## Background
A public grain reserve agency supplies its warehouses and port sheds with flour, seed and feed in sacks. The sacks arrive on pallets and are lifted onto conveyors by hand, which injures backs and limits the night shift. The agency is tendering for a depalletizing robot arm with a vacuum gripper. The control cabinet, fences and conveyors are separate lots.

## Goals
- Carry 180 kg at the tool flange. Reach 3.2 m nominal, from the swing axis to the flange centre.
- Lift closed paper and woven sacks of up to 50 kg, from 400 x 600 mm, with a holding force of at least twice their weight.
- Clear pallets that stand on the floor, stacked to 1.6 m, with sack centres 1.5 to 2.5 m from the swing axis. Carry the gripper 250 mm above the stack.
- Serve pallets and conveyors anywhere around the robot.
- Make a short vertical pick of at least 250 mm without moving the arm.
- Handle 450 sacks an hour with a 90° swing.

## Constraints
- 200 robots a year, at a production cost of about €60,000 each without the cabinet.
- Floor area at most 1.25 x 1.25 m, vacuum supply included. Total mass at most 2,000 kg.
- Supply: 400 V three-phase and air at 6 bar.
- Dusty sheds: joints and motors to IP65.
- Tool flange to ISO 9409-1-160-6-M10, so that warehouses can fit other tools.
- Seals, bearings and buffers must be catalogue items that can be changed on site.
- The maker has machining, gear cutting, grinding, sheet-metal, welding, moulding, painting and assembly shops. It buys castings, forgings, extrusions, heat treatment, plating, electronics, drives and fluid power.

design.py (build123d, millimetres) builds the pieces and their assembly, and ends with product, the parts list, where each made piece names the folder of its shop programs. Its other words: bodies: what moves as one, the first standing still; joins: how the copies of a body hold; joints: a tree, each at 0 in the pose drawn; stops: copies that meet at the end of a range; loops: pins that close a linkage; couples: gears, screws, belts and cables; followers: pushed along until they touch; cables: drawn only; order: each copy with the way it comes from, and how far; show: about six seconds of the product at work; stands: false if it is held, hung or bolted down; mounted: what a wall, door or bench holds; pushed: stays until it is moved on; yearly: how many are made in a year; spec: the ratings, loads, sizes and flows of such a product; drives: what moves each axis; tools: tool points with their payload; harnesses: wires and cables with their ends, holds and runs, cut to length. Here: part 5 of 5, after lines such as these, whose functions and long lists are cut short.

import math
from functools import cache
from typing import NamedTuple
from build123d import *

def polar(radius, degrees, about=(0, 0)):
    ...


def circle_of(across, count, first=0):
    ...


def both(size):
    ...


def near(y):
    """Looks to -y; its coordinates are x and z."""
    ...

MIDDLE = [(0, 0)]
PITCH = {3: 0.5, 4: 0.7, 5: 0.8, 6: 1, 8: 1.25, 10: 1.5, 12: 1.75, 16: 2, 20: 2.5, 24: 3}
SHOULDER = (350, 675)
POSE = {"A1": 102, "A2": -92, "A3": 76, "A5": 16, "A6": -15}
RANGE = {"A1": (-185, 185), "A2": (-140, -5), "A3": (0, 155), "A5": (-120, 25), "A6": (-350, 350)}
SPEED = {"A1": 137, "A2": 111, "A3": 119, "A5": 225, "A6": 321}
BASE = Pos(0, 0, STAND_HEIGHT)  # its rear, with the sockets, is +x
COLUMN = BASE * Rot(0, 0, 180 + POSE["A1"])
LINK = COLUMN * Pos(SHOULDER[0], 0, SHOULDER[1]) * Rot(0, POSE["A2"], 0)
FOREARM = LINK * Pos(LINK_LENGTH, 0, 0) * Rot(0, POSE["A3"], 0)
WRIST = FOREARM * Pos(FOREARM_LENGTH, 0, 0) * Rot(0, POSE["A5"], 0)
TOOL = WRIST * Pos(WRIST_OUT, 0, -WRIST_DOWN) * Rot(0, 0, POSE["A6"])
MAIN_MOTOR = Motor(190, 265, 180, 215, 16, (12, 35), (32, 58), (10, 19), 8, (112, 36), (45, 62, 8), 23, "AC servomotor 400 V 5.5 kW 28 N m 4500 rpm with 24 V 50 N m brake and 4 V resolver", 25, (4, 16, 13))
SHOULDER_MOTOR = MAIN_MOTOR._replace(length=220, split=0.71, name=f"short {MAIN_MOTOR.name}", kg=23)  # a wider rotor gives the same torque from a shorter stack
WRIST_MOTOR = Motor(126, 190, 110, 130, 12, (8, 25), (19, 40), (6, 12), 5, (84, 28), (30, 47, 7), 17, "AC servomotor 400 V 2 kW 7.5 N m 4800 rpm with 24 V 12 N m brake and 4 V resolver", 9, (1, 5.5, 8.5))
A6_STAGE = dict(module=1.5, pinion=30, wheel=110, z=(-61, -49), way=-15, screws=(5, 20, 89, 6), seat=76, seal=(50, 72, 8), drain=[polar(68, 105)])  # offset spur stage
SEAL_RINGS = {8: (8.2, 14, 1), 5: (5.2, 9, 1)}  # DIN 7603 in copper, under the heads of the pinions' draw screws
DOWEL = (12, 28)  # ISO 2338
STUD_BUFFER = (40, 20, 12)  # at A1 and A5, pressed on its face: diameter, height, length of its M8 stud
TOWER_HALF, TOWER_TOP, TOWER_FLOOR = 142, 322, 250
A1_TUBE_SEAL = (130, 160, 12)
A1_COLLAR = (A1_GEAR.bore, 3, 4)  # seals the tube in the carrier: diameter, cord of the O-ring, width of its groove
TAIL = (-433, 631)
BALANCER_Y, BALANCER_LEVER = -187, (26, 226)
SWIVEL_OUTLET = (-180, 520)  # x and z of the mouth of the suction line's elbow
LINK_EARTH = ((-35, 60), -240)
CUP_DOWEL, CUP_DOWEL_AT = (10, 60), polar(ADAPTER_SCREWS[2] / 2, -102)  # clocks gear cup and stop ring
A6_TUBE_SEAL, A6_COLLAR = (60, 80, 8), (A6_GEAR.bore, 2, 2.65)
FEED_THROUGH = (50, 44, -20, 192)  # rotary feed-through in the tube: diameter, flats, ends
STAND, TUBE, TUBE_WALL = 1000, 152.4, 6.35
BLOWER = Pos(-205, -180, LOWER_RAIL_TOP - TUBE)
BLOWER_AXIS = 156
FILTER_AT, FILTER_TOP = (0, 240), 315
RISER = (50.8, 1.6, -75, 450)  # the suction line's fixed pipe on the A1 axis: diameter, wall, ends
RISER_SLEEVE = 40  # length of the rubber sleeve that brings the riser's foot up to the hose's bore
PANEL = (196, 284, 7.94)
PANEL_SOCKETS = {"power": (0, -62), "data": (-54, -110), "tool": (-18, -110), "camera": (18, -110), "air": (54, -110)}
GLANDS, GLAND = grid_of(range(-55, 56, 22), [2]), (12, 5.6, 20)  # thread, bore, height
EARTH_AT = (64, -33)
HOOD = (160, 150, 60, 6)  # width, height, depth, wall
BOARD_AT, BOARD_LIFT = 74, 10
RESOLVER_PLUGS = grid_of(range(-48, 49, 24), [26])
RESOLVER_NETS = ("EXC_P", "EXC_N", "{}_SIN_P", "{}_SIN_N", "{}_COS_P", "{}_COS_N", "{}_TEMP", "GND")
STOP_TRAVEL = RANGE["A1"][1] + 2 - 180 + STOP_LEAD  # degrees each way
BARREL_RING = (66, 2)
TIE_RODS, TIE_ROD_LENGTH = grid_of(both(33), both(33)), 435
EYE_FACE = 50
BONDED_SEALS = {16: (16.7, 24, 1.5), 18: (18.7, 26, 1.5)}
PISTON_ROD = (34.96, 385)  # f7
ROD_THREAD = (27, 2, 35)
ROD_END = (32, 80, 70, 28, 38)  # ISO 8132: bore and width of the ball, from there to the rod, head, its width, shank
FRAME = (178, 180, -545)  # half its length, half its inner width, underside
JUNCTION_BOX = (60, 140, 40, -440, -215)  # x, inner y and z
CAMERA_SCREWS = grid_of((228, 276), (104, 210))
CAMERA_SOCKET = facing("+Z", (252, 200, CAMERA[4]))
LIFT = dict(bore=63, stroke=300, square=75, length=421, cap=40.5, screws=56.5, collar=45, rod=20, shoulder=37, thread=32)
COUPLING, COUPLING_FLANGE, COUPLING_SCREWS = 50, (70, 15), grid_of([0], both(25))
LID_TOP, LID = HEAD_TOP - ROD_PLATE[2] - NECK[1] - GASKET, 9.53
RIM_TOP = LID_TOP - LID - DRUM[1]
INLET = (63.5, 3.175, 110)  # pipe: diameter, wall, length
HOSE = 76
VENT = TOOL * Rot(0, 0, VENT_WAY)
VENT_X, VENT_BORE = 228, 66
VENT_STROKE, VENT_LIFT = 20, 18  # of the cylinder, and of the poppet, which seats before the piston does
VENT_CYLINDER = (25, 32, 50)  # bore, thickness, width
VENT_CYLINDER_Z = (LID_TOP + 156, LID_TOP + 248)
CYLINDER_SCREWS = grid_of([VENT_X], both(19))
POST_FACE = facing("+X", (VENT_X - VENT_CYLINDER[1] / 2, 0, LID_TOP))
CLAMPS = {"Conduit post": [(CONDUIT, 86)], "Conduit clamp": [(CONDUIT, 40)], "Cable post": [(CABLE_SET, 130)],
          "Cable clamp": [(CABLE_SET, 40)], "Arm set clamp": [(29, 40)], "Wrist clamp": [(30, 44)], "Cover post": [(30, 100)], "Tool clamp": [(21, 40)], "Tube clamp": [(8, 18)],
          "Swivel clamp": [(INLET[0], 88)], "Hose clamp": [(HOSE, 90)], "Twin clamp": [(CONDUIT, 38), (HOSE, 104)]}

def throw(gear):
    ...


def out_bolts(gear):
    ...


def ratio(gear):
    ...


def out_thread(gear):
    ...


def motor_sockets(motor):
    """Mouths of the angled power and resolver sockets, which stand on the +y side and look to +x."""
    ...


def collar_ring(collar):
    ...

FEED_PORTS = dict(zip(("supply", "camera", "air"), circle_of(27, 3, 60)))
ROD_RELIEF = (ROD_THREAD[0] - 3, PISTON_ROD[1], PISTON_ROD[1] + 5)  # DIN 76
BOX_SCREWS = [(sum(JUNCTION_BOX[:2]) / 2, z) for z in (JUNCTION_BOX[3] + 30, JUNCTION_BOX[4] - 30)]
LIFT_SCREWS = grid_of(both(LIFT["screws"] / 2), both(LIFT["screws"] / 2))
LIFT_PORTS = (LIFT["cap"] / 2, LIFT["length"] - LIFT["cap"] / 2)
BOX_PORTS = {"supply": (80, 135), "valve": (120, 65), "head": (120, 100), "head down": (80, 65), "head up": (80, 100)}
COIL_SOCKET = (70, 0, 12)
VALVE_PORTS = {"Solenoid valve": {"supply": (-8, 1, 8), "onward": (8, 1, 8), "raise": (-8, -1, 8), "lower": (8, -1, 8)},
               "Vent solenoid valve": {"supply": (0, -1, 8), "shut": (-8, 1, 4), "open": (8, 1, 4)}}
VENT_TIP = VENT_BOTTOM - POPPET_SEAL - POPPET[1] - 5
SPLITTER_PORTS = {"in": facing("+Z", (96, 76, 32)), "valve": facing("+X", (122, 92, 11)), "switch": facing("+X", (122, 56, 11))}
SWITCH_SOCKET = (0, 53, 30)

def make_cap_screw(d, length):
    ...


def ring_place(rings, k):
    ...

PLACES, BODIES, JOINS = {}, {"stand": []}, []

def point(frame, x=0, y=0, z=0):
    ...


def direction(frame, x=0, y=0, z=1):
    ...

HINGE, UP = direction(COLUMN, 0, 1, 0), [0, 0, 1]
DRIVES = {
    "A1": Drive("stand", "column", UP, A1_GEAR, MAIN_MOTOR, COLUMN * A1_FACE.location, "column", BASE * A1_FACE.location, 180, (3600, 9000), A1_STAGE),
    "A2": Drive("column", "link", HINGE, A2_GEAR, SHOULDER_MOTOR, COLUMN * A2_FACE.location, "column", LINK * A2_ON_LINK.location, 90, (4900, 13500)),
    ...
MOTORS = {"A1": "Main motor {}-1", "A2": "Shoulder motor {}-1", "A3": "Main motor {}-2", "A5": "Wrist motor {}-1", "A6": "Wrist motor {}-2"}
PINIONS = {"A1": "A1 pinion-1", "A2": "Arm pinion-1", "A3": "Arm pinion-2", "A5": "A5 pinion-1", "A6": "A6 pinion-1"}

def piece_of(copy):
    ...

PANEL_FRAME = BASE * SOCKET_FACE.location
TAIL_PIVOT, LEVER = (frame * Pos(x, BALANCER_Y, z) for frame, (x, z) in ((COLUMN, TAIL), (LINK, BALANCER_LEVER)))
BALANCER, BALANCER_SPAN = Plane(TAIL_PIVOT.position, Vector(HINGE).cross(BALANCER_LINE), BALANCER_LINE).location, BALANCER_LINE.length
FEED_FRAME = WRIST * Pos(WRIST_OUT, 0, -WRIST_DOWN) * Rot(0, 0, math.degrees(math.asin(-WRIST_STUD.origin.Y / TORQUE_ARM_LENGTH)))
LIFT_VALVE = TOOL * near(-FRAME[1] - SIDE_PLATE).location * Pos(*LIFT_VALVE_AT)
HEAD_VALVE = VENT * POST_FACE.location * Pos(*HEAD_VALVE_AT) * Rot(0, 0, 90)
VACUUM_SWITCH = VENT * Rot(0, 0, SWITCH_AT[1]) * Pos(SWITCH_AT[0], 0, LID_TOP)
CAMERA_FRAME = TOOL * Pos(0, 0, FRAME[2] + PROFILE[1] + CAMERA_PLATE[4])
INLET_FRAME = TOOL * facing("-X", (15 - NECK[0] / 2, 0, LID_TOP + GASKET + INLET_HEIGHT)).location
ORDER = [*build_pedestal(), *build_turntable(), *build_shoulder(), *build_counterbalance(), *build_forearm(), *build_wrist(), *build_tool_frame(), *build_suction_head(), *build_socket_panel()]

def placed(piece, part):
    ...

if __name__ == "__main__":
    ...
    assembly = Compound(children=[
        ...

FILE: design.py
        *placed("Cap screw M8x140", make_cap_screw(8, 140)),  # Cap screw M8x140
        *placed("Cap screw M10x20", make_cap_screw(10, 20)),  # Cap screw M10x20
        *placed("Cap screw M10x25", make_cap_screw(10, 25)),  # Cap screw M10x25
        *placed("Cap screw M10x30", make_cap_screw(10, 30)),  # Cap screw M10x30
        *placed("Cap screw M10x40", make_cap_screw(10, 40)),  # Cap screw M10x40
        *placed("Cap screw M10x50", make_cap_screw(10, 50)),  # Cap screw M10x50
        *placed("Cap screw M10x65", make_cap_screw(10, 65)),  # Cap screw M10x65
        *placed("Cap screw M12x35", make_cap_screw(12, 35)),  # Cap screw M12x35
        *placed("Cap screw M12x40", make_cap_screw(12, 40)),  # Cap screw M12x40
        *placed("Cap screw M12x50", make_cap_screw(12, 50)),  # Cap screw M12x50
        *placed("Cap screw M12x55", make_cap_screw(12, 55)),  # Cap screw M12x55
        *placed("Cap screw M16x45", make_cap_screw(16, 45)),  # Cap screw M16x45
        *placed("Cap screw M16x60", make_cap_screw(16, 60)),  # Cap screw M16x60
        *placed("Cap screw M16x120", make_cap_screw(16, 120)),  # Cap screw M16x120
        *placed("Cap screw M20x50", make_cap_screw(20, 50)),  # Cap screw M20x50
    ])




def way(frame, *points):
    return [point(frame, *at) for at in points]


def end(on, by, frame, at=(0, 0, 0), out=(0, 0, 1), row=None, **words):
    return {"on": on, "by": by, "at": point(frame, *at), "out": direction(frame, *out), "row": direction(frame, *(row or (out[2], out[0], out[1]))), **words}


def ring(copy, k=0):
    """The middle of a clamp's ring; x runs through it."""
    piece = piece_of(copy)
    return PLACES[piece][int(copy.rpartition("-")[2]) - 1] * ring_place(CLAMPS[piece], k)


def grips(**clamps):
    return {name: {"by": copy, "at": point(ring(copy)), "along": direction(ring(copy), 1, 0, 0)} for name, copy in clamps.items()}


def conduit(bore, *via):
    return {"via": list(via), "cover": f"conduit {bore}"}


def braid(*via):
    return {"via": list(via), "cover": "braid"}


def cable(kind, start, stop, *cores, **words):
    return {"kind": kind, "from": start, "to": stop, **({"cores": [[net, str(a), str(b), *rest] for net, a, b, *rest in cores]} if cores else {}), **words}


def behind_panel(socket, copy, by, depth=10, offset=(0, 0), **words):
    x, y = PANEL_SOCKETS[socket]
    return end(copy, by, PANEL_FRAME, (x + offset[0], y + offset[1], PANEL[2] - depth), (0, 0, -1), **words)


def earth_terminal(y):
    return behind_panel("power", "Power socket-1", "spring", 12, (SOCKET_ROWS["earth"], y))


def through_hood(k, x, y):
    """From a plug of the resolver board, over it, to its gland."""
    (a, b), top = GLANDS[k], PANEL[2] + HOOD[2] - HOOD[3] - 4
    return way(PANEL_FRAME, (x, y - 9, top - 9), ((x + a) / 2, (y + b) / 2, top), (a, b + 9, top - 9))


def gland(k):
    place = PLACES["Cable gland"][k]
    return {"by": f"Cable gland-{k + 1}", "at": point(place, z=7), "along": direction(place)}


SOCKET_ROWS = dict(zip((*DRIVES, "earth"), range(-40, 41, 16)))
MARKED = {"keyed": "numbered sleeve"}
COLOURS = ("white", "brown", "green", "yellow", "grey", "pink", "blue", "red")
RESOLVER_PINS = (10, 7, 1, 2, 11, 12, 8, 9)
BUS_CORES = [("+24V tool", 1, 1, "brown", 2), ("TOOL_A", 2, 2, "white", 0.05), ("0V tool", 3, 3, "blue", 2), ("TOOL_B", 4, 4, "black", 0.05)]


def motor_set(name, axes, holds, runs, ends=(), cables=(), wires=()):
    """A harness with the servo cable and the resolver cable of each axis. It is wired to the panel while that stands before the tower; the slack then lies in the base."""
    ends, holds, cables = dict(ends), dict(holds), list(cables)
    for axis in axes:
        drive, motor, k = DRIVES[axis], MOTORS[axis].format("frame"), list(DRIVES).index(axis)
        (power, resolver), (mm2, amps, d), (x, y) = motor_sockets(drive.motor), drive.motor.feed, RESOLVER_PLUGS[k]
        ends |= {f"{axis} in": behind_panel("power", "Power socket-1", "spring", 12, (SOCKET_ROWS[axis], 0), row=(0, 1, 0), pitch=5),
                 f"{axis} board": {"board": "Resolver board-1", "ref": f"J{k + 2}", "fitted_in_place": True, **MARKED},
                 f"{axis} power": end(motor, f"M{drive.motor.socket} 6", drive.frame, power, (1, 0, 0), **MARKED),
                 f"{axis} resolver": end(motor, f"M{drive.motor.socket} 12", drive.frame, resolver, (1, 0, 0), **MARKED)}
        holds[f"{axis} gland"] = {**gland(k + 1), "after": "@socket panel"}
        feed = [(net.format(axis), pin, pin, colour, load) for net, pin, colour, load in (
            ("{}_U", 1, "black", amps), ("{}_V", 2, "brown", amps), ("{}_W", 6, "grey", amps), ("PE", 3, "green-yellow", 0), ("{}_BRAKE+", 4, "red 0.5 mm2", 1), ("{}_BRAKE-", 5, "blue 0.5 mm2", 1))]
        signals = [(net.format(axis), n + 1, RESOLVER_PINS[n], COLOURS[n], 0.05) for n, net in enumerate(RESOLVER_NETS)]
        cables += [cable(f"4x{mm2}+2x0.5 screened robot cable 600 V", f"{axis} in", f"{axis} power", *feed, d=d), cable("8x0.14 screened robot cable, twisted pairs", f"{axis} board", f"{axis} resolver", *signals)]
        runs = [[f"{axis} in", FAN[0], "fan"], [f"{axis} board", 150, *through_hood(k + 1, x, BOARD_AT + y), f"{axis} gland", FAN[1], "fan"], *runs]
    return {"name": name, "after": "@suction head", "ends": ends, "holds": holds, "runs": runs, "wires": list(wires), "cables": cables}


def fan(y):
    """Where a set's braid ends, and its cables part for the panel."""
    return {"fan": {"at": point(BASE, 170, y, 100), "along": direction(BASE, 1, 0, 0)}}


def through_base(side, length, height):
    """A set's slack for the panel, its clamp, and the loop from which it winds round the riser. The two loops cross at their own heights."""
    spots_in_base = lambda *points: way(BASE, *((x, side * y, z) for x, y, z in points))
    return ("fan", 440, *spots_in_base((95, 85, 75), (110, 160, 35), (115, 230, 45), (60, 235, 100)),
            "base", length, *spots_in_base((-140, 175, 100), (-205, 90, height + 20), (-200, -10, height), (-120, -65, height), (-40, -55, 100), (0, -43, 180)))


def lead(name, first, second, via, kind, *cores, holds=(), **words):
    """A harness of one cable or hose."""
    runs = [via] if isinstance(via, dict) else [["a", *via, "b"]]
    return {"name": name, "ends": {"a": first, "b": second}, "holds": dict(holds), "runs": runs, "cables": [cable(kind, "a", "b", *cores, **words)]}


def tube(name, first, second, *via, d=8, holds=()):
    return lead(name, first, second, via, f"PU hose {d}x{d - 2}", d=d, holds=holds)


def valve_port(valve, name):
    x, side, _ = VALVE_PORTS[valve][name]
    return end(f"{valve}-1", "fitting", PLACES[valve][0], (x, 26 * side, 11), (0, side, 0))


def valve_coil(valve):
    return end(f"{valve}-1", "M8 4", PLACES[valve][0], COIL_SOCKET, (1, 0, 0), **MARKED)


def throttle_port(k, toward):
    side = {"valve": -1, "cylinder": 1}[toward]
    return end(f"Throttle-{k}", "fitting", PLACES["Throttle"][k - 1], (0, 32 * side, 11), (0, side, 0))


def lift_port(k):
    return end("Lift cylinder-1", "fitting", TOOL, (0, -LIFT["square"] / 2 - 14, FRAME[2] + LIFT_PORTS[k]), (0, -1, 0))


def vent_port(z):
    return end("Vent cylinder-1", "fitting", VENT, (VENT_X, -VENT_CYLINDER[2] / 2 - 12, z), (0, -1, 0))


def box_port(name):
    return end("Junction box-1", "M12 4", TOOL, (*BOX_PORTS[name], JUNCTION_BOX[4] + 12), **MARKED)


def splitter_port(name, by="M8 4", **words):
    return end("Splitter-1", by, VENT * POST_FACE.location * SPLITTER_PORTS[name].location, **words)


def stator_port(name, by):
    return end("Feed-through stator-1", by, FEED_FRAME, (*FEED_PORTS[name], FEED_THROUGH[3] + 12))


def rotor_port(angle, by="lead", **words):
    return end("Feed-through rotor-1", by, TOOL, (*polar(12, angle), FEED_THROUGH[2]), (0, 0, -1), **words)


def sensor_cores(signal):
    return ("+24V tool", 1, 1, "brown", 0.05), ("0V tool", 3, 3, "blue", 0.05), (signal, 4, 4, "black", 0.01)


def coil_cores(signal):
    return ("0V tool", 3, 3, "blue", 0.1), (signal, 4, 4, "black", 0.1)


def switch_lead(k, name, length, *points):
    switch = end(f"Cylinder switch-{k}", "lead", PLACES["Cylinder switch"][k - 1], (LIFT["square"] / 2, 0, 13))
    return lead(f"{name.capitalize()} switch lead", switch, box_port(name), [length, *way(TOOL, *points)], "3x0.14 cable", *sensor_cores(name.upper()))


FAN = (205, 240)  # from the power socket and from a gland to the braid
POST = VENT * POST_FACE.location
HARNESSES = [
    motor_set("Shoulder set", ("A1", "A2"), fan(-50) | grips(base="Cable clamp-1", column="Cable post-1"), [
        braid(*through_base(-1, 1260, 20), *way(COLUMN, (-37, 22, 300), (-28, 33, 410), (-35, 51, 510), (-46, 46, 590)), "column"),
        braid("column", 740, *way(COLUMN, (-65, 60, 770), (-140, 130, 825), (-240, 155, 775), (-280, 75, 710), (-235, -10, 665), (-150, -10, 630)), "A1 power"),
        ["column", 440, *way(COLUMN, (-60, 55, 725), (-115, 100, 755), (-185, 100, 725), (-200, 45, 690), (-150, 22, 665)), "A1 resolver"],
        braid("column", 498, *way(COLUMN, (-25, 55, 775), (90, 90, 865), (210, 120, 840)), "A2 power"),
        ["column", 534, *way(COLUMN, (-30, 60, 780), (85, 115, 880), (210, 160, 845)), "A2 resolver"]]),
    motor_set("Arm set", ("A3", "A5", "A6"), fan(50) | grips(base="Arm set clamp-1", column="Conduit post-1", shoulder="Conduit clamp-1", elbow="Conduit clamp-2", root="Conduit clamp-3",
                                                             forearm="Twin clamp-1", cover="Cover post-1", pod="Twin clamp-2", wrist="Wrist clamp-1"), [
        ["tool in", 220, "fan"], ["camera in", 170, "fan"], ["air in", 205, "fan"], ["earth in", 200, "fan"], ["shoulder", 150, "link earth"],
        braid(*through_base(1, 1130, 65), *way(COLUMN, (43, 0, 280), (42, -10, 390), (55, -58, 470)), "column"),
        conduit(34, "column", 760, *way(COLUMN, (62, -300, 470), (120, -420, 480), (245, -440, 525), (325, -370, 610)), "shoulder",
                1278, *way(LINK, (700, -320, -20), (1170, -315, -55)), "elbow",
                900, *way(LINK, (1375, -345, 100), (1470, -370, 170), (1570, -340, 110), (1575, -280, -50), (1520, -220, -210)), "root",
                115, "forearm", 412, "pod"),
        conduit(23, "forearm", 650, *way(FOREARM, (555, -186, 88), (600, -110, 148), (560, 15, 115), (450, 62, 30)), "cover"),
        braid("cover", 285, "A3 power"),
        ["cover", 295, "A3 resolver"],
        braid("pod", 350, *way(FOREARM, (985, -185, 58), (1045, -95, 65)), "A5 power"),
        ["pod", 325, *way(FOREARM, (995, -190, 60), (1060, -120, 70)), "A5 resolver"],
        conduit(23, "pod", 635, *way(FOREARM, (1070, -225, 15), (1250, -230, -105), (1360, -180, -100)), "wrist"),
        braid("wrist", 218, *way(WRIST, (203, -15, 7), (220, 58, 32)), "A6 power"),
        ["wrist", 245, *way(WRIST, (200, -15, 17), (210, 52, 70)), "A6 resolver"],
        ["wrist", 235, *way(WRIST, (210, -10, 0), (245, 18, 40)), "tool out"],
        ["wrist", 245, *way(WRIST, (200, -5, 5), (222, 12, 50)), "camera out"],
        ["wrist", 195, *way(WRIST, (215, -22, 2), (262, -14, 14)), "air out"]],
        {"tool in": behind_panel("tool", "Signal socket-2", "solder", pitch=3), "camera in": behind_panel("camera", "Network socket-1", "M12 8"), "air in": behind_panel("air", "Air bulkhead-1", "fitting"),
         "earth in": earth_terminal(-10), "link earth": end("Link arm-1", "ring M5", LINK * near(LINK_EARTH[1]).location, (*LINK_EARTH[0], 0), (1, 0, 0), (0, 0, 1)),
         "tool out": stator_port("supply", "M12 4"), "camera out": stator_port("camera", "M12 8"), "air out": stator_port("air", "fitting")},
        [cable("4x0.5 screened robot cable, twisted pairs", "tool in", "tool out", *BUS_CORES), cable("Cat6 robot cable", "camera in", "camera out", d=6.5, amps=0.4), cable("PU hose 8x6", "air in", "air out", d=8)],
        [["PE", "earth in.1", "link earth.1", "4 mm2 green-yellow flex"]]),
    {**lead("Data lead", {"board": "Resolver board-1", "ref": "J1"}, behind_panel("data", "Signal socket-1", "solder", pitch=3), [120, *through_hood(0, -52, BOARD_AT - 4), "gland", 220, *way(PANEL_FRAME, (-62, -25, -60), (-64, -85, -60))],
            "4x0.25 screened cable, twisted pairs", *((net, k + 1, k + 1, COLOURS[k], 0.4) for k, net in enumerate(("+24V", "GND", "BUS_A", "BUS_B"))), holds={"gland": gland(0)}), "after": "Resolver board-1"},
    {"name": "Earth lead", "after": "Resolver board-1", "runs": [["a", 85, *way(PANEL_FRAME, (56, -72, -30)), "b"]], "wires": [["PE", "a.1", "b.1", "4 mm2 green-yellow"]],
     "ends": {"a": earth_terminal(0), "b": end("Socket panel-1", "ring M5", PANEL_FRAME, (*EARTH_AT, 0), (0, -1, 0), (0, 0, -1))}},
    lead("Tool supply", rotor_port(70), box_port("supply"), [235, *way(TOOL, (25, 45, -70), (65, 115, -95))], "4x0.34 cable, twisted pairs", *BUS_CORES),

    lead("Camera lead", rotor_port(-20), end("Camera-1", "M12 8", CAMERA_FRAME * CAMERA_SOCKET.location, (0, 0, 12)),
         [470, *way(TOOL, (50, 30, -70), (125, 120, -95), (158, 152, -165), (230, 190, -205))], "Cat6", d=6.5, amps=0.4),
    lead("Lift valve lead", box_port("valve"), valve_coil("Solenoid valve"), [480, *way(TOOL, (135, 30, -120), (150, -60, -175), (195, -170, -205), (150, -205, -205))], "2x0.25 cable", *coil_cores("LIFT")),
    switch_lead(1, "head down", 390, (46, 10, -300), (50, 30, -150), (68, 52, -130)),
    switch_lead(2, "head up", 175, (10, 55, -135), (55, 90, -120)),
    lead("Head cable", box_port("head"), splitter_port("in", "M12 4", exit=direction(TOOL)),
         conduit(16, "a", 640, *way(TOOL, (130, 60, -110), (150, -10, -175), (215, -110, -190), (190, -215, -140)), "plate",
                 885, *way(TOOL, (-10, -240, -290), (-75, -260, -450), (-55, -280, -590), (35, -285, -740)), "b"),
         "4x0.34 robot cable", *sensor_cores("VACUUM"), ("VENT", 2, 2, "white", 0.1), holds=grips(plate="Tool clamp-1")),
    lead("Vent valve lead", splitter_port("valve", **MARKED), valve_coil("Vent solenoid valve"), [315, *way(POST, (180, 130, 0), (165, 240, -5), (115, 295, 5))], "2x0.25 cable", *coil_cores("VENT")),
    lead("Vacuum switch lead", splitter_port("switch", **MARKED), end("Vacuum switch-1", "M8 4", VACUUM_SWITCH, SWITCH_SOCKET, (0, 1, 0), **MARKED),
         [215, *way(VENT, (208, 188, LID_TOP + 52), (140, 200, LID_TOP + 42), (88, 150, LID_TOP + 32))], "3x0.14 cable", *sensor_cores("VACUUM")),
    lead("Blower cable", end("Blower-1", "lead", BLOWER, (190, -20, BLOWER_AXIS + 122), (1, 0, 0)), {"by": "open", "at": [200, STAND, 6], "out": [0, -1, 0]},
         [1745, *way(BLOWER, (255, -60, 255), (280, -125, 150), (340, -125, 25), (500, -70, 10)), [320, -80, 250], [250, 400, 60]], "4x1.5 screened cable 600 V",
         *((net, k + 1, k + 1, colour, amps) for k, (net, colour, amps) in enumerate((("L1", "brown", 6.2), ("L2", "black", 6.2), ("L3", "grey", 6.2), ("PE", "green-yellow", 0))))),
    {**tube("Air supply", rotor_port(-110, "fitting"), {**valve_port("Solenoid valve", "supply"), "after": "Solenoid valve-1"}, 940,
            *way(TOOL, (30, -60, -110), (150, -140, -230), (245, -195, -200), (210, -205, -90), (120, -205, -20), (10, -205, -30), (-35, -202, -100))), "after": "Tool adapter-1"},
    tube("Raise tube", valve_port("Solenoid valve", "raise"), throttle_port(1, "valve"), 490, *way(TOOL, (-90, -210, -265), (-175, -200, -255), (-220, -195, -330), (-190, -195, -415), (-100, -196, -455))),
    tube("Raise port tube", throttle_port(1, "cylinder"), lift_port(0), 460, *way(TOOL, (-70, -222, -318), (-100, -190, -305), (-80, -125, -360), (-20, -115, -480))),
    tube("Lower tube", valve_port("Solenoid valve", "lower"), throttle_port(2, "valve"), 135),
    tube("Lower port tube", throttle_port(2, "cylinder"), lift_port(1), 420, *way(TOOL, (-30, -196, -456), (-190, -195, -446)), "rail", 720, *way(TOOL, (-465, -165, -370), (-370, -170, -290), (-185, -150, -290), (-40, -125, -175)),
         holds=grips(rail="Tube clamp-1")),
    tube("Vent shut tube", valve_port("Vent solenoid valve", "shut"), vent_port(VENT_CYLINDER_Z[0] + 24), 250, *way(POST, (20, 146, 45), (-50, 155, 75), (-75, 175, 35)), d=4),
    tube("Vent open tube", valve_port("Vent solenoid valve", "open"), vent_port(VENT_CYLINDER_Z[1] - 24), 300, *way(POST, (26, 170, 44), (-50, 185, 90), (-92, 215, 45)), d=4),
]


def hose(d, finish, *stretches):
    """A hose through stretches (body, points), each point with the hose's direction there."""
    stations = [(body, Vector(at)) for body, points in stretches for at in points]
    pulls = [Vector(), *((b - a) / (b - a).length ** 2 for (_, a), (_, b) in zip(stations, stations[1:])), Vector()]
    return {"d": d, "finish": finish, "through": [[body, list(at), list((pulls[k] + pulls[k + 1]).normalized())] for k, (body, at) in enumerate(stations)]}


def clamped(copy, k=0):
    return way(ring(copy, k), (-11, 0, 0), (11, 0, 0))


def coils(top, pitch, turns, radius, about):
    return way(TOOL, *((*polar(radius, -90 * k, about), top - pitch * k / 4) for k in range(4 * turns)))


# Ready-made hoses, which keep their own shape
HOSES = [
    # Wire-reinforced suction hose from the blower to the riser, and from the swivel elbow to the head
    hose(HOSE, "#eadccb plastic", ("stand", way(BLOWER, (*FILTER_AT, FILTER_TOP - 40), (*FILTER_AT, FILTER_TOP)) + way(BASE, (-102, 30, -208), (0, 0, RISER[2]), (0, 0, RISER[2] + RISER_SLEEVE)))),
    hose(HOSE, "#eadccb plastic",
         ("column", way(COLUMN, *((SWIVEL_OUTLET[0] + x, 0, SWIVEL_OUTLET[1]) for x in (40, 0)), (-300, 64, 596)) + clamped("Hose clamp-1")
          + way(COLUMN, (-540, 65, 700), (-590, -50, 720), (-515, -200, 720), (-320, -330, 650), (-130, -440, 505))),
         ("link", way(LINK, (-205, -520, 265), (-85, -526, 115)) + clamped("Hose clamp-2") + clamped("Hose clamp-3") + way(LINK, (1290, -492, 30), (1450, -478, 35), (1560, -430, -30))),
         ("forearm", way(FOREARM, (245, -315, 180)) + clamped("Twin clamp-1", 1) + clamped("Twin clamp-2", 1)
          + way(FOREARM, (995, -245, 140), (1105, -315, 140), (1110, -430, 105), (960, -505, 40), (745, -510, -10), (555, -490, -90), (410, -450, -230), (345, -390, -425))),
         ("wrist", way(TOOL, (-825, -530, -605), (-720, -400, -775), (-590, -250, -890))),
         ("head", way(TOOL, (-410, -80, -965)) + way(INLET_FRAME, (0, 0, INLET[2]), (0, 0, INLET[2] - 40)))),
    # Spiral air hose down to the head's valve
    hose(8, "#f2604e plastic",
         ("tool", way(LIFT_VALVE, (8, 26, 11), (8, 36, 11)) + way(TOOL, (10, -250, -135), (115, -275, -195)) + coils(-260, 52, 5, 42, (130, -255))),
         ("head", coils(-530, 110, 3, 32, (165, -255)) + way(HEAD_VALVE, (0, -40, 11), (0, -26, 11)))),
]


# What each piece is

ORANGE, GRAPHITE, BLACK_PAINT = "#ff6a13 paint", "#4b4a48 paint", "#1b1b1d paint"
MADE = [
    ("ductile iron", GRAPHITE, ["Base"]),
    ("ductile iron", ORANGE, ["Column", "Link arm"]),
    ("aluminium A356", ORANGE, ["Forearm", "Wrist housing"]),
    ("aluminium A356", "#85847c paint", ["Resolver hood"]),
    ("aluminium 6061-T6", ORANGE, ["Gear cup"]),
    ("mild steel S235", ORANGE, ["Forearm cover"]),
    ("structural steel S355", ORANGE, ["Stop ring"]),
    ("mild steel S235", GRAPHITE, ["Socket panel", "Stop cover", "Torque arm"]),
    ("mild steel S235", "#8b9ba2 paint", ["Pedestal foot", "Pedestal leg", "Pedestal rail", "Pedestal top", "Pedestal pad", "Blower shelf", "Riser flange", "Riser pipe"]),
    ("structural steel S355", BLACK_PAINT, ["Balancer eye", "Balancer barrel", "Balancer manifold"]),
    ("structural steel S355", "blackened steel", ["A1 cable tube", "A6 cable tube"]),
    ("alloy steel 42CrMo4", "steel", ["A1 pinion", "Arm pinion", "A5 pinion", "A6 pinion", "A1 centre wheel", "A6 centre wheel", "Tail pin", "Lever pin"]),
    ("alloy steel 42CrMo4", "blackened steel", ["Trailing stop"]),
    ("alloy steel 42CrMo4", "chrome", ["Balancer rod"]),
    ("steel C45", "steel", ["Balancer piston"]),
    ("steel C45", "blackened steel", ["Tool flange", "Tool adapter"]),
    ("hardened shaft steel", "steel", ["Guide rod"]),
    ("aluminium 6061-T6", "aluminium", ["Bush housing", "Valve side plate", "Camera side plate", "Band plate", "Corner bracket", "Cleat", "Inlet pipe", "Vent nipple", "Vent poppet", "Spacer plate"]),
    ("aluminium 6061-T6", "#2a2c2a paint", ["Top plate", "Guide plate", "Rod plate", "Neck", "Camera plate", "Vent stalk"]),
    ("aluminium 6061-T6", "#d9707c paint", ["Vent body", "Cylinder plate"]),
    ("aluminium 6063-T6", "anodised aluminium", ["Long rail", "Cross member"]),
    ("aluminium 5052-H32", "aluminium", ["Drum", "Drum band", "Drum rim", "Drum lid", "Valve post", "Suction grid"]),
    ("FR4", "green", ["Resolver board"]),
]


def bought(name, material, finish, grams, *threads):
    return {"bought": name, "material": material, "finish": finish, "grams": round(grams, 1), **({"threads": sum(threads, [])} if threads else {})}


def thread(d, z0, z1, at=MIDDLE, on=Plane.XY, male=False, pitch=None):
    return [{"male": male, "d": d, "pitch": pitch or PITCH[d], "from": point(on.location, x, y, z0), "to": point(on.location, x, y, z1)} for x, y in at]


def stud(d, length, pitch=None):
    return thread(d, 0, -length, male=True, pitch=pitch)


def reducer_pieces(axis, gear, stage):
    name = f"{'hollow ' * bool(stage)}cycloidal reducer {gear.across} mm, {ratio(gear):.4g}:1, {gear.rated} N m"
    part = lambda share, *threads, finish="steel": bought(name, "alloy steel", finish, 1000 * gear.kg * share, *threads)
    hollow = {f"{axis} sun gear": part(0.035, thread(stage["screws"][0], stage["z"][1], gear.planet_z[0] - 1, circle_of(*stage["screws"][2:]))), f"{axis} sun bearing": part(0.01)} if stage else {}
    return {f"{axis} reducer case": part(0.23, finish=ORANGE), f"{axis} reducer carrier": part(0.44, thread(gear.out_screws[0], gear.out, gear.out - out_thread(gear), out_bolts(gear))),
            f"{axis} main bearing": part(0.03), f"{axis} crankshaft": part(0.009 if stage else 0.016), f"{axis} planet": part(0.006 if stage else 0.012), f"{axis} cycloid disc": part(0.09),
            f"{axis} oil seal": bought(name, "rubber FKM", "black rubber", 1.3 * gear.kg), f"{axis} O-ring": {"bought": f"ORING {gear.pilot - 5}x3"}, **hollow}


def motor_pieces(kind, motor):
    part = lambda share, material, finish, *threads: bought(motor.name, material, finish, 1000 * motor.kg * share, *threads)
    return {f"{kind} frame": part(0.32, "aluminium", BLACK_PAINT), f"{kind} stator": part(0.31, "electrical steel", "copper"),
            f"{kind} rotor": part(0.2, "steel", "steel", thread(motor.draw_screw, motor.shaft[1], motor.shaft[1] - 26)),
            f"{kind} brake": part(0.14, "steel", "zinc steel"), f"{kind} resolver": part(0.012, "steel", "steel"), f"{kind} bearing": part(0.009, "bearing steel", "steel")}


LIFT_NAME, VENT_NAME = "ISO 15552 air cylinder 63 x 300 with push-in fittings and two 24 V magnetic switches, 1870 N at 6 bar", "front-mounted air cylinder 25 x 20 with long rod, 295 N at 6 bar"
FEED_NAME = "rotary feed-through with slip ring for Ethernet and 4 x 4 A, and one air passage"
SWIVEL_NAME = "swivel elbow for vacuum lines with sealed bearing, clamp for a 2 inch pipe, 63.5 hose spigot"
LIFT_SHOULDER = -LIFT["shoulder"] - LIFT["stroke"]
PIECES = {
    **{name: {"folder": name.lower().replace(" ", "_"), "material": material, "finish": finish} for material, finish, names in MADE for name in names},
    # Cap screws are of grade 12.9, tightened by torque; those that turn or shake (pinions, wheels, piston, tool) go in with threadlocker, as do all studs
    **{name: {"bought": "ISO4762 " + name.split()[-1], "finish": "blackened steel"} for name in PLACES if name.startswith("Cap screw")},
    **{name: piece for axis, drive in DRIVES.items() for name, piece in reducer_pieces(axis, drive.gear, drive.stage).items()},
    **motor_pieces("Main motor", MAIN_MOTOR),
    **motor_pieces("Shoulder motor", SHOULDER_MOTOR),
    **motor_pieces("Wrist motor", WRIST_MOTOR),
    **{f"Shaft seal {d}x{seat}": bought(f"rotary shaft seal {d} x {seat} x {width}, FKM", "rubber FKM", "black rubber", (seat**2 - d**2) * width / 900)
       for d, seat, width in (MAIN_MOTOR.seal, WRIST_MOTOR.seal, A6_STAGE["seal"], A1_TUBE_SEAL, A6_TUBE_SEAL)},
    **{name: bought(f"rubber-lined pipe clamp {' and '.join(str(d) for d, _ in rings)} on an M8 stud", "steel", BLACK_PAINT if name == "Twin clamp" else "zinc steel", 2.2 * sum(d for d, _ in rings) + 0.5 * rings[-1][1], stud(8, 12))
       for name, rings in CLAMPS.items()},
    "Foot pin": {"bought": "ISO2338 20x50"},
    "Diamond pin": bought("diamond locating pin 20 x 50", "steel", "steel", 105),
    "Dowel": {"bought": "ISO2338 {}x{}".format(*DOWEL)},
    "Diamond dowel": bought("diamond locating pin {} x {}".format(*DOWEL), "steel", "steel", 21),
    "Cup dowel": {"bought": "ISO2338 {}x{}".format(*CUP_DOWEL)},
    "Stop pin": bought("hardened and ground parallel pin, 30 f7 x 90", "bearing steel", "steel", 440),
    "Heavy washer": bought("hardened heavy washer DIN 7349, 10.5 x 25 x 4", "steel", "blackened steel", 13),
    "Button screw": {"bought": "ISO7380 M5x12"},
    "Circlip": {**bought("circlip DIN 471, 32 x 1.5", "spring steel", "blackened steel", 4), "flexible": True},
    **{f"Sealing ring M{d}": bought("sealing ring DIN 7603, {} x {} x {}".format(*size), "copper", "copper", 0.007 * (size[1] ** 2 - size[0] ** 2) * size[2]) for d, size in SEAL_RINGS.items()},
    **{f"Bonded seal M{d}": bought("bonded seal washer, steel with an NBR lip, {} x {} x {}".format(*size), "steel", "zinc steel", 3) for d, size in BONDED_SEALS.items()},
    "Flange pin": {"bought": "ISO2338 10x30"},
    "Foot washer": {"bought": "ISO7089 M24"},
    "Spacer washer": {"bought": "ISO7089 M10"},
    "Foot bolt": {"bought": "ISO4017 M24x60"},
    "Tail washer": bought("hardened heavy washer DIN 6340, 17 x 45 x 6", "steel", "blackened steel", 64),
    "Tie rod": {"bought": f"ROD M10x{TIE_ROD_LENGTH}"},  # grade 10.9
    "Tie rod nut": {"bought": "ISO4032 M10"},
    "Barrel O-ring": {"bought": "ORING {}x{}".format(*BARREL_RING)},  # 90 Shore, as the next
    "Rod O-ring": {"bought": "ORING 34.5x2"},
    **{f"{axis} tube O-ring": {"bought": "ORING {:g}x{}".format(*collar_ring(collar))} for axis, collar in (("A1", A1_COLLAR), ("A6", A6_COLLAR))},
    "Lock nut": {"bought": "ISO4032 M8"},
    "Poppet nut": {"bought": "ISO4035 M8"},
    "Taper plug": bought("coated taper screw plug DIN 906, 16 x 1.5", "steel", "zinc steel", 12, stud(16, 10, 1.5)),
    "Screw plug": bought("sealed screw plug DIN 908, 16 x 1.5", "steel", "zinc steel", 24, stud(16, 12, 1.5)),
    "Hexagon plug": bought("sealed screw plug DIN 910, 16 x 1.5", "steel", "blackened steel", 36, stud(16, 12, 1.5)),
    "Slot nut": bought("slot nut for a 10 mm slot, tapped 8", "steel", "zinc steel", 20, thread(8, -2, -12)),
    "Standoff": bought("hexagon standoff 10 long, male and female", "brass", "brass", 2, stud(3, 6), thread(3, BOARD_LIFT, 3)),
    "Buffer": bought("polyurethane buffer cap 44 x 40 for a 30 mm pin", "TPU", "#f0eee6 plastic", 42),
    "Stud buffer": bought("polyurethane stop buffer 40 x 20 on a steel plate with stud", "TPU", "black rubber", 55, stud(8, STUD_BUFFER[2])),
    "Zeroing cartridge": bought("zeroing gauge cartridge with cap, short pin", "steel", "zinc steel", 45, stud(8, 12)),
    "Long zeroing cartridge": bought("zeroing gauge cartridge with cap, long pin", "steel", "zinc steel", 52, stud(8, 12)),
    "Hole cap": bought("screw-in blanking cap with a wide head, 20 x 1.5", "PA6", "#ff6a13 plastic", 14, stud(20, 12, 1.5)),
    "Cable gland": bought("EMC cable gland 12 x 1.5, IP68, for cables of 3 to 6 mm", "brass", "nickel", 12, stud(GLAND[0], 6, 1.5)),
    "Edge trim": bought("push-on edge trim with a steel clip core, as a grommet for a 4 mm wall", "PVC", "black plastic", 26),
    "Rod bush": bought("wrapped composite bush 35 x 39 x 20", "steel", "steel", 35),
    "Needle bearing": bought("sealed needle bearing with machined ring RNA 69/32, 40 x 52 x 36, 75 kN static", "bearing steel", "steel", 165),
    "Rod end": bought("hydraulic rod end ISO 8132 with clamp and sealed maintenance-free spherical bearing (PTFE fabric, 110 kN dynamic), bore 32, 50 kN working and 114 kN static", "steel", "blackened steel", 1150,
                      thread(ROD_THREAD[0], -ROD_END[1], ROD_THREAD[2] + 2 - ROD_END[1], pitch=ROD_THREAD[1])),
    "Rod seal": bought("hydraulic U-cup rod seal 35 x 45 x 7, 400 bar", "TPU", "#1f6fd0 plastic", 4),
    "Rod wiper": bought("metal-cased wiper seal 35 x 45 x 7 / 10", "rubber NBR", "black rubber", 6),
    "Piston seal": bought("hydraulic U-cup piston seal 63 x 53 x 7, 400 bar", "TPU", "#1f6fd0 plastic", 7),
    "Guide ring": {**bought("guide tape 5.6 x 1.5 of bronze-filled PTFE, cut for a 63 bore", "PTFE", "#6b4a2b plastic", 4), "flexible": True},
    "Test coupling": bought("hydraulic test and filling coupling with check valve, seal and cap, 12 x 1.5, 630 bar", "steel", "zinc steel", 70, stud(12, 10, 1.5)),
    "Riser sleeve": bought("rubber reducing sleeve for hoses, 63.5 to 50.8 x 40", "rubber EPDM", "black rubber", 55),
    "Swivel socket": bought(SWIVEL_NAME, "aluminium", "aluminium", 110),
    "Swivel elbow": bought(SWIVEL_NAME, "aluminium", "aluminium", 640),
    "Accumulator": bought("diaphragm accumulator 1 l, 250 bar, nitrogen", "steel", BLACK_PAINT, 3800, stud(18, 12, 1.5)),
    "Pressure gauge": bought("pressure gauge 40 mm, 0 to 250 bar", "stainless steel", "stainless steel", 120, stud(16, 12, 1.5)),
    "Blower": bought("side-channel blower 400 V 3 kW at 87 Hz, 250 m3/h, with silencer, inlet filter and relief valve at -280 mbar", "aluminium", "#1746b8 paint", 28000),
    "Power socket": bought("heavy-duty bulkhead socket 24 B with six modules of 6 poles and a screen frame, 690 V 40 A", "aluminium", "grey paint", 380),
    "Signal socket": bought("M23 panel socket, 12 poles", "brass", "nickel", 55, stud(20, 10, 1.5)),
    "Network socket": bought("M12 X-coded panel feed-through", "brass", "nickel", 35, stud(16, 10, 1.5)),
    "Air bulkhead": bought("push-in bulkhead fitting for 8 mm tube", "brass", "nickel", 35, stud(16, 10, 1.5)),
    "Feed-through stator": bought(FEED_NAME, "aluminium", "anodised aluminium", 560),
    "Feed-through rotor": bought(FEED_NAME, "stainless steel", "stainless steel", 480),
    "Cylinder switch": bought(LIFT_NAME, "PA6", "black plastic", 3),
    "Ball bush": bought("sealed linear ball bush for a 1 inch shaft, 39.69 x 57.15, 1.6 kN static", "bearing steel", "steel", 220),
    "Rod clamp": bought("flanged shaft support with clamp, for a 1 inch shaft", "steel", "zinc steel", 330),
    "Rod coupling": bought("floating flange coupling for a piston rod, 16 x 1.5", "steel", "zinc steel", 480, thread(16, COUPLING, COUPLING_FLANGE[1], pitch=1.5)),
    "Lift cylinder": bought(LIFT_NAME, "aluminium", "anodised aluminium", 2500, thread(8, 0, 16, LIFT_SCREWS)),
    "Lift piston": bought(LIFT_NAME, "steel", "chrome", 1300, thread(16, LIFT_SHOULDER, LIFT_SHOULDER - LIFT["thread"], male=True, pitch=1.5)),
    "Vent cylinder": bought(VENT_NAME, "aluminium", "anodised aluminium", 260, thread(5, VENT_CYLINDER_Z[0], VENT_CYLINDER_Z[0] + 12, CYLINDER_SCREWS)),
    "Vent piston": bought(VENT_NAME, "stainless steel", "chrome", 140, thread(8, VENT_TIP + 20, VENT_TIP, [(VENT_X, 0)], male=True)),
    "Solenoid valve": bought("5/2 solenoid valve 24 V 2.5 W on a sub-base with through supply, silencers and four 8 mm push-in fittings", "aluminium", "aluminium", 170),
    "Vent solenoid valve": bought("5/2 solenoid valve 24 V 2.5 W with silencers and push-in fittings, 8 mm for the supply and 4 mm for the work ports", "aluminium", "aluminium", 160),
    "Throttle": bought("one-way flow control valve for 8 mm tube", "PBT", "#1f6fd0 plastic", 40),
    "Junction box": bought("field I/O box 24 V with M12 sockets, IP65", "aluminium", "#e4e4df paint", 1400, thread(6, 0, 13, BOX_SCREWS, near(FRAME[1]))),
    "Splitter": bought("M12 sensor and actuator splitter 24 V 4 A", "PBT", "#d9d9d6 plastic", 90),
    "Vacuum switch": bought("vacuum switch 24 V 40 mA, 0 to -1 bar", "aluminium", "aluminium", 190, stud(10, 7)),
    "Sealing lip": bought("closed-cell foam strip 30 x 20 from the roll, 880 long", "foam", "dark grey foam", 65),
    "Nipple gasket": bought("closed-cell foam strip 8 x 6 from the roll, 226 long", "foam", "dark grey foam", 1.3),
    "Hood gasket": bought("self-adhesive closed-cell foam strip 8 x 2 from the roll, in four lengths", "foam", "dark grey foam", 1.5),
    "Neck gasket": bought("flat ring gasket for DN 80 PN 6 flanges, 89 x 132 x 2, NBR", "rubber NBR", "black rubber", 18),
    "Poppet seal": bought("flat ring gasket for DN 32 PN 6 flanges, 43 x 76 x 2, NBR", "rubber NBR", "black rubber", 7),
    "Camera": bought("3D camera with projector, power over Ethernet 48 V 20 W", "aluminium", "#2a2c2a paint", 3900, thread(6, 0, 14, CAMERA_SCREWS)),
}
PIECES["Balancer eye"]["threads"] = thread(10, EYE_FACE, EYE_FACE - 19, TIE_RODS)
PIECES["Balancer rod"]["threads"] = thread(ROD_THREAD[0], ROD_RELIEF[2], PISTON_ROD[1] + ROD_THREAD[2], male=True, pitch=ROD_THREAD[1])

# How it moves


def hinge(name, on, moves, frame, axis=None, **words):
    return {"name": name, "type": "hinge", "on": on, "moves": moves, "at": point(frame), "axis": axis or direction(frame), **words}


def slide(name, on, moves, frame, travel):
    return {**hinge(name, on, moves, frame), "type": "slide", "range": travel}


def drive_joints(axis, drive):
    inner = lambda name, on, frame: hinge(f"{axis} {name}", on, f"{axis} {name}", frame)
    return [hinge(axis, drive.on, drive.moves, drive.case, drive.axis, range=[end - POSE[axis] for end in RANGE[axis]]),
            *(inner(f"crank {k + 1}", drive.carrier_body, place) for k, place in enumerate(PLACES[f"{axis} crankshaft"])),
            *(inner(f"disc {k}", f"{axis} crank 1", PLACES[f"{axis} crankshaft"][0] * Pos(side * throw(drive.gear), 0, (drive.gear.flange + side * drive.gear.disc) / 2)) for k, side in ((1, 1), (2, -1))),
            *([inner("sun", drive.case_body, drive.case * Pos(0, 0, drive.gear.planet_z[0]))] if drive.stage else []),
            inner("rotor", drive.case_body, drive.flange)]


def drive_couples(axis, drive):
    gear, stage = drive.gear, drive.stage
    sense = round(Vector(drive.axis).dot(Vector(direction(drive.case))))
    couple = lambda follows, leads, by, *between, **words: {"follows": f"{axis} {follows}", "drive": f"{axis} {leads}".strip(), "ratio": by, "between": list(between), **words}
    crank, disc = f"{axis} crankshaft-{{}}".format, f"{axis} cycloid disc-{{}}".format
    if drive.carrier_body == drive.moves:
        couples = [*(couple(f"crank {k}", "", -sense * gear.pins, crank(k), f"{axis} reducer carrier-1", unit=True) for k in (1, 2, 3)),
                   *(couple(f"disc {k}", "crank 1", -1, disc(k), crank(1), unit=True) for k in (1, 2))]
    else:
        couples = [*(couple(f"disc {k}", "", -sense * gear.pins, disc(k), f"{axis} reducer case-1", unit=True) for k in (1, 2)),
                   *(couple(f"crank {k}", "disc 1", -1, crank(k), disc(1), unit=True) for k in (1, 2, 3))]
    if stage:
        return [*couples, couple("sun", "crank 1", -ratio(gear) / gear.pins, f"{axis} sun gear-1", f"{axis} planet-1", planet=True),
                couple("rotor", "sun", -stage["wheel"] / stage["pinion"], PINIONS[axis], f"{axis} centre wheel-1")]
    return [*couples, couple("rotor", "crank 1", -ratio(gear) / gear.pins, PINIONS[axis], f"{axis} planet-1", planet=True)]


def level(a1, a2, a3, a6, seconds):
    """A move to these axis angles, in which A5 keeps the tool upright."""
    return {"move": {axis: angle - POSE[axis] for axis, angle in zip(POSE, (a1, a2, a3, -a2 - a3, a6))}, "seconds": seconds}


BALANCER_SPANS = [math.dist(TAIL, polar(math.hypot(*BALANCER_LEVER), math.degrees(math.atan2(*BALANCER_LEVER[::-1])) - a2, SHOULDER)) for a2 in range(RANGE["A2"][0], RANGE["A2"][1] + 1)]

product = {
    "name": "Depalletizing robot with suction head",
    "yearly": 200,
    "pieces": PIECES,
    "bodies": BODIES,
    "joins": JOINS,
    # The ranges are the controller's. The suction hose runs straight from the forearm to the head, so with this tool its programs keep the tool upright and A6 from -105 to 75 degrees.
    # The buffers of A1, A2, A3 and A5 stand 2 to 3 degrees past the range, and the counterbalance has stroke left behind them.
    "joints": [*(joint for axis, drive in DRIVES.items() for joint in drive_joints(axis, drive)),
               hinge("trailing stop", "stand", "trailing stop", BASE * Pos(0, 0, TOWER_FLOOR), range=list(both(STOP_TRAVEL))),
               hinge("balancer", "column", "balancer", BALANCER, HINGE),
               slide("balancer rod", "balancer", "balancer rod", BALANCER, [round(end(BALANCER_SPANS) - BALANCER_SPAN, 1) for end in (min, max)]),
               slide("lift", "tool", "head", TOOL * Pos(0, 0, FRAME[2]), [0, LIFT["stroke"]]),
               slide("vent", "head", "poppet", VENT * Pos(VENT_X, 0, LID_TOP), [-VENT_LIFT, 0])],
    "loops": [{"between": ["balancer rod", "link"], "at": point(LEVER), "axis": HINGE}],
    "couples": [couple for axis, drive in DRIVES.items() for couple in drive_couples(axis, drive)],
    "followers": [{"joint": "trailing stop", "between": ["Trailing stop-1", "Column-1"], "pushed": True}],
    "stops": [*({"joint": "trailing stop", "at": at, "between": [f"Stud buffer-{k}", "Base-1"]} for k, at in enumerate(both(STOP_TRAVEL), 1)),
              *({"joint": "lift", "at": at, "between": ["Lift piston-1", "Lift cylinder-1"]} for at in (0, LIFT["stroke"])),
              {"joint": "vent", "at": -VENT_LIFT, "between": ["Vent piston-1", "Vent cylinder-1"]}, {"joint": "vent", "at": 0, "between": ["Poppet seal-1", "Vent body-1"]}],
    # The counterbalance (115 to 172 bar, 25 to 37 kN; 203 bar and 44 kN in a quick stroke) takes up to 7900 N m off A2, which leaves 4250 N m at most for its drive
    "drives": [*({"joint": axis, "by": [MOTORS[axis].format(part) for part in ("stator", "rotor")], "rated": drive.torque[0], "peak": drive.torque[1], "speed": SPEED[axis], "brake": True} for axis, drive in DRIVES.items()),
               {"joint": "lift", "by": ["Lift cylinder-1", "Lift piston-1"], "rated": 1180, "peak": 1680, "speed": 500},
               {"joint": "vent", "by": ["Vent cylinder-1", "Vent piston-1"], "rated": 205, "peak": 295, "speed": 300}],
    "tools": [{"on": "Tool flange-1", "at": point(TOOL), "payload_kg": 180}],
    # Supply. Drive amplifiers, contactors and the stop circuit are in the controller cabinet; a stop cuts the amplifiers and the brake outputs, and the brakes fall in.
    #   Motor phases: one amplifier an axis, 400 V; A1 to A3 16 A (45 A peak) on 4 mm2, A5 and A6 5.5 A (16 A peak) on 1 mm2; power socket, shoulder set and arm set.
    #   Screens: those of the servo cables end on the power socket's screen frame and the motor plugs' shells, those of the resolver cables in the panel's glands and the shells.
    #   Brakes: one safe 24 V output an axis, 1 A each; same socket and sets.
    #   Resolvers and motor temperatures: inputs J2 to J6 of the resolver board, which takes 24 V 0.4 A and RS-485 from the data socket.
    #   Tool: 24 V 2 A and field bus from the tool socket to the I/O box, which drives the two valves (0.1 A each) and reads two cylinder switches and the vacuum switch.
    #   Camera: 48 V 0.4 A over Ethernet. Air: 6 bar. Blower: 400 V 6.2 A from an inverter in the cabinet, on a cable of its own.
    #   Earth: a wire each to the socket panel, the link arm, the blower and every motor, which earths the casting that it is screwed to. Fuses are in the cabinet.
    "cables": HOSES,
    "harnesses": HARNESSES,
    "order": ORDER,
    "show": [level(70, -58, 88, 25, 1.2), {"move": {"lift": LIFT["stroke"]}, "seconds": 0.7}, level(102, -92, 76, -15, 0.9), level(160, -66, 100, -105, 1.2),
             {"move": {"vent": -VENT_LIFT}, "seconds": 0.3}, {"move": {"vent": 0}, "seconds": 0.3}, {"move": {**dict.fromkeys(POSE, 0), "lift": 0}, "seconds": 1.4}],
    "stands": False,
    "mounted": [f"Pedestal foot-{k}" for k in (1, 2, 3, 4)],
    "spec": {"grams": 1000 * (1020 + 560 + 28 + 75 + 6),  # the arm, and estimates for pedestal, blower, tool and spacer plate
             "volts": 400, "mates": [["Tool flange-1", "PCD 160"]],
             # The air is drawn, at 0.28 bar under the room's, which holds 1370 N on the lip; with the vent open about 55 N are left
             "flows": [{"of": "air", "bar": 0.28, "in": point(TOOL, z=RIM_TOP), "out": point(INLET_FRAME, z=INLET[2] - 5), "bore": 45}]},
}
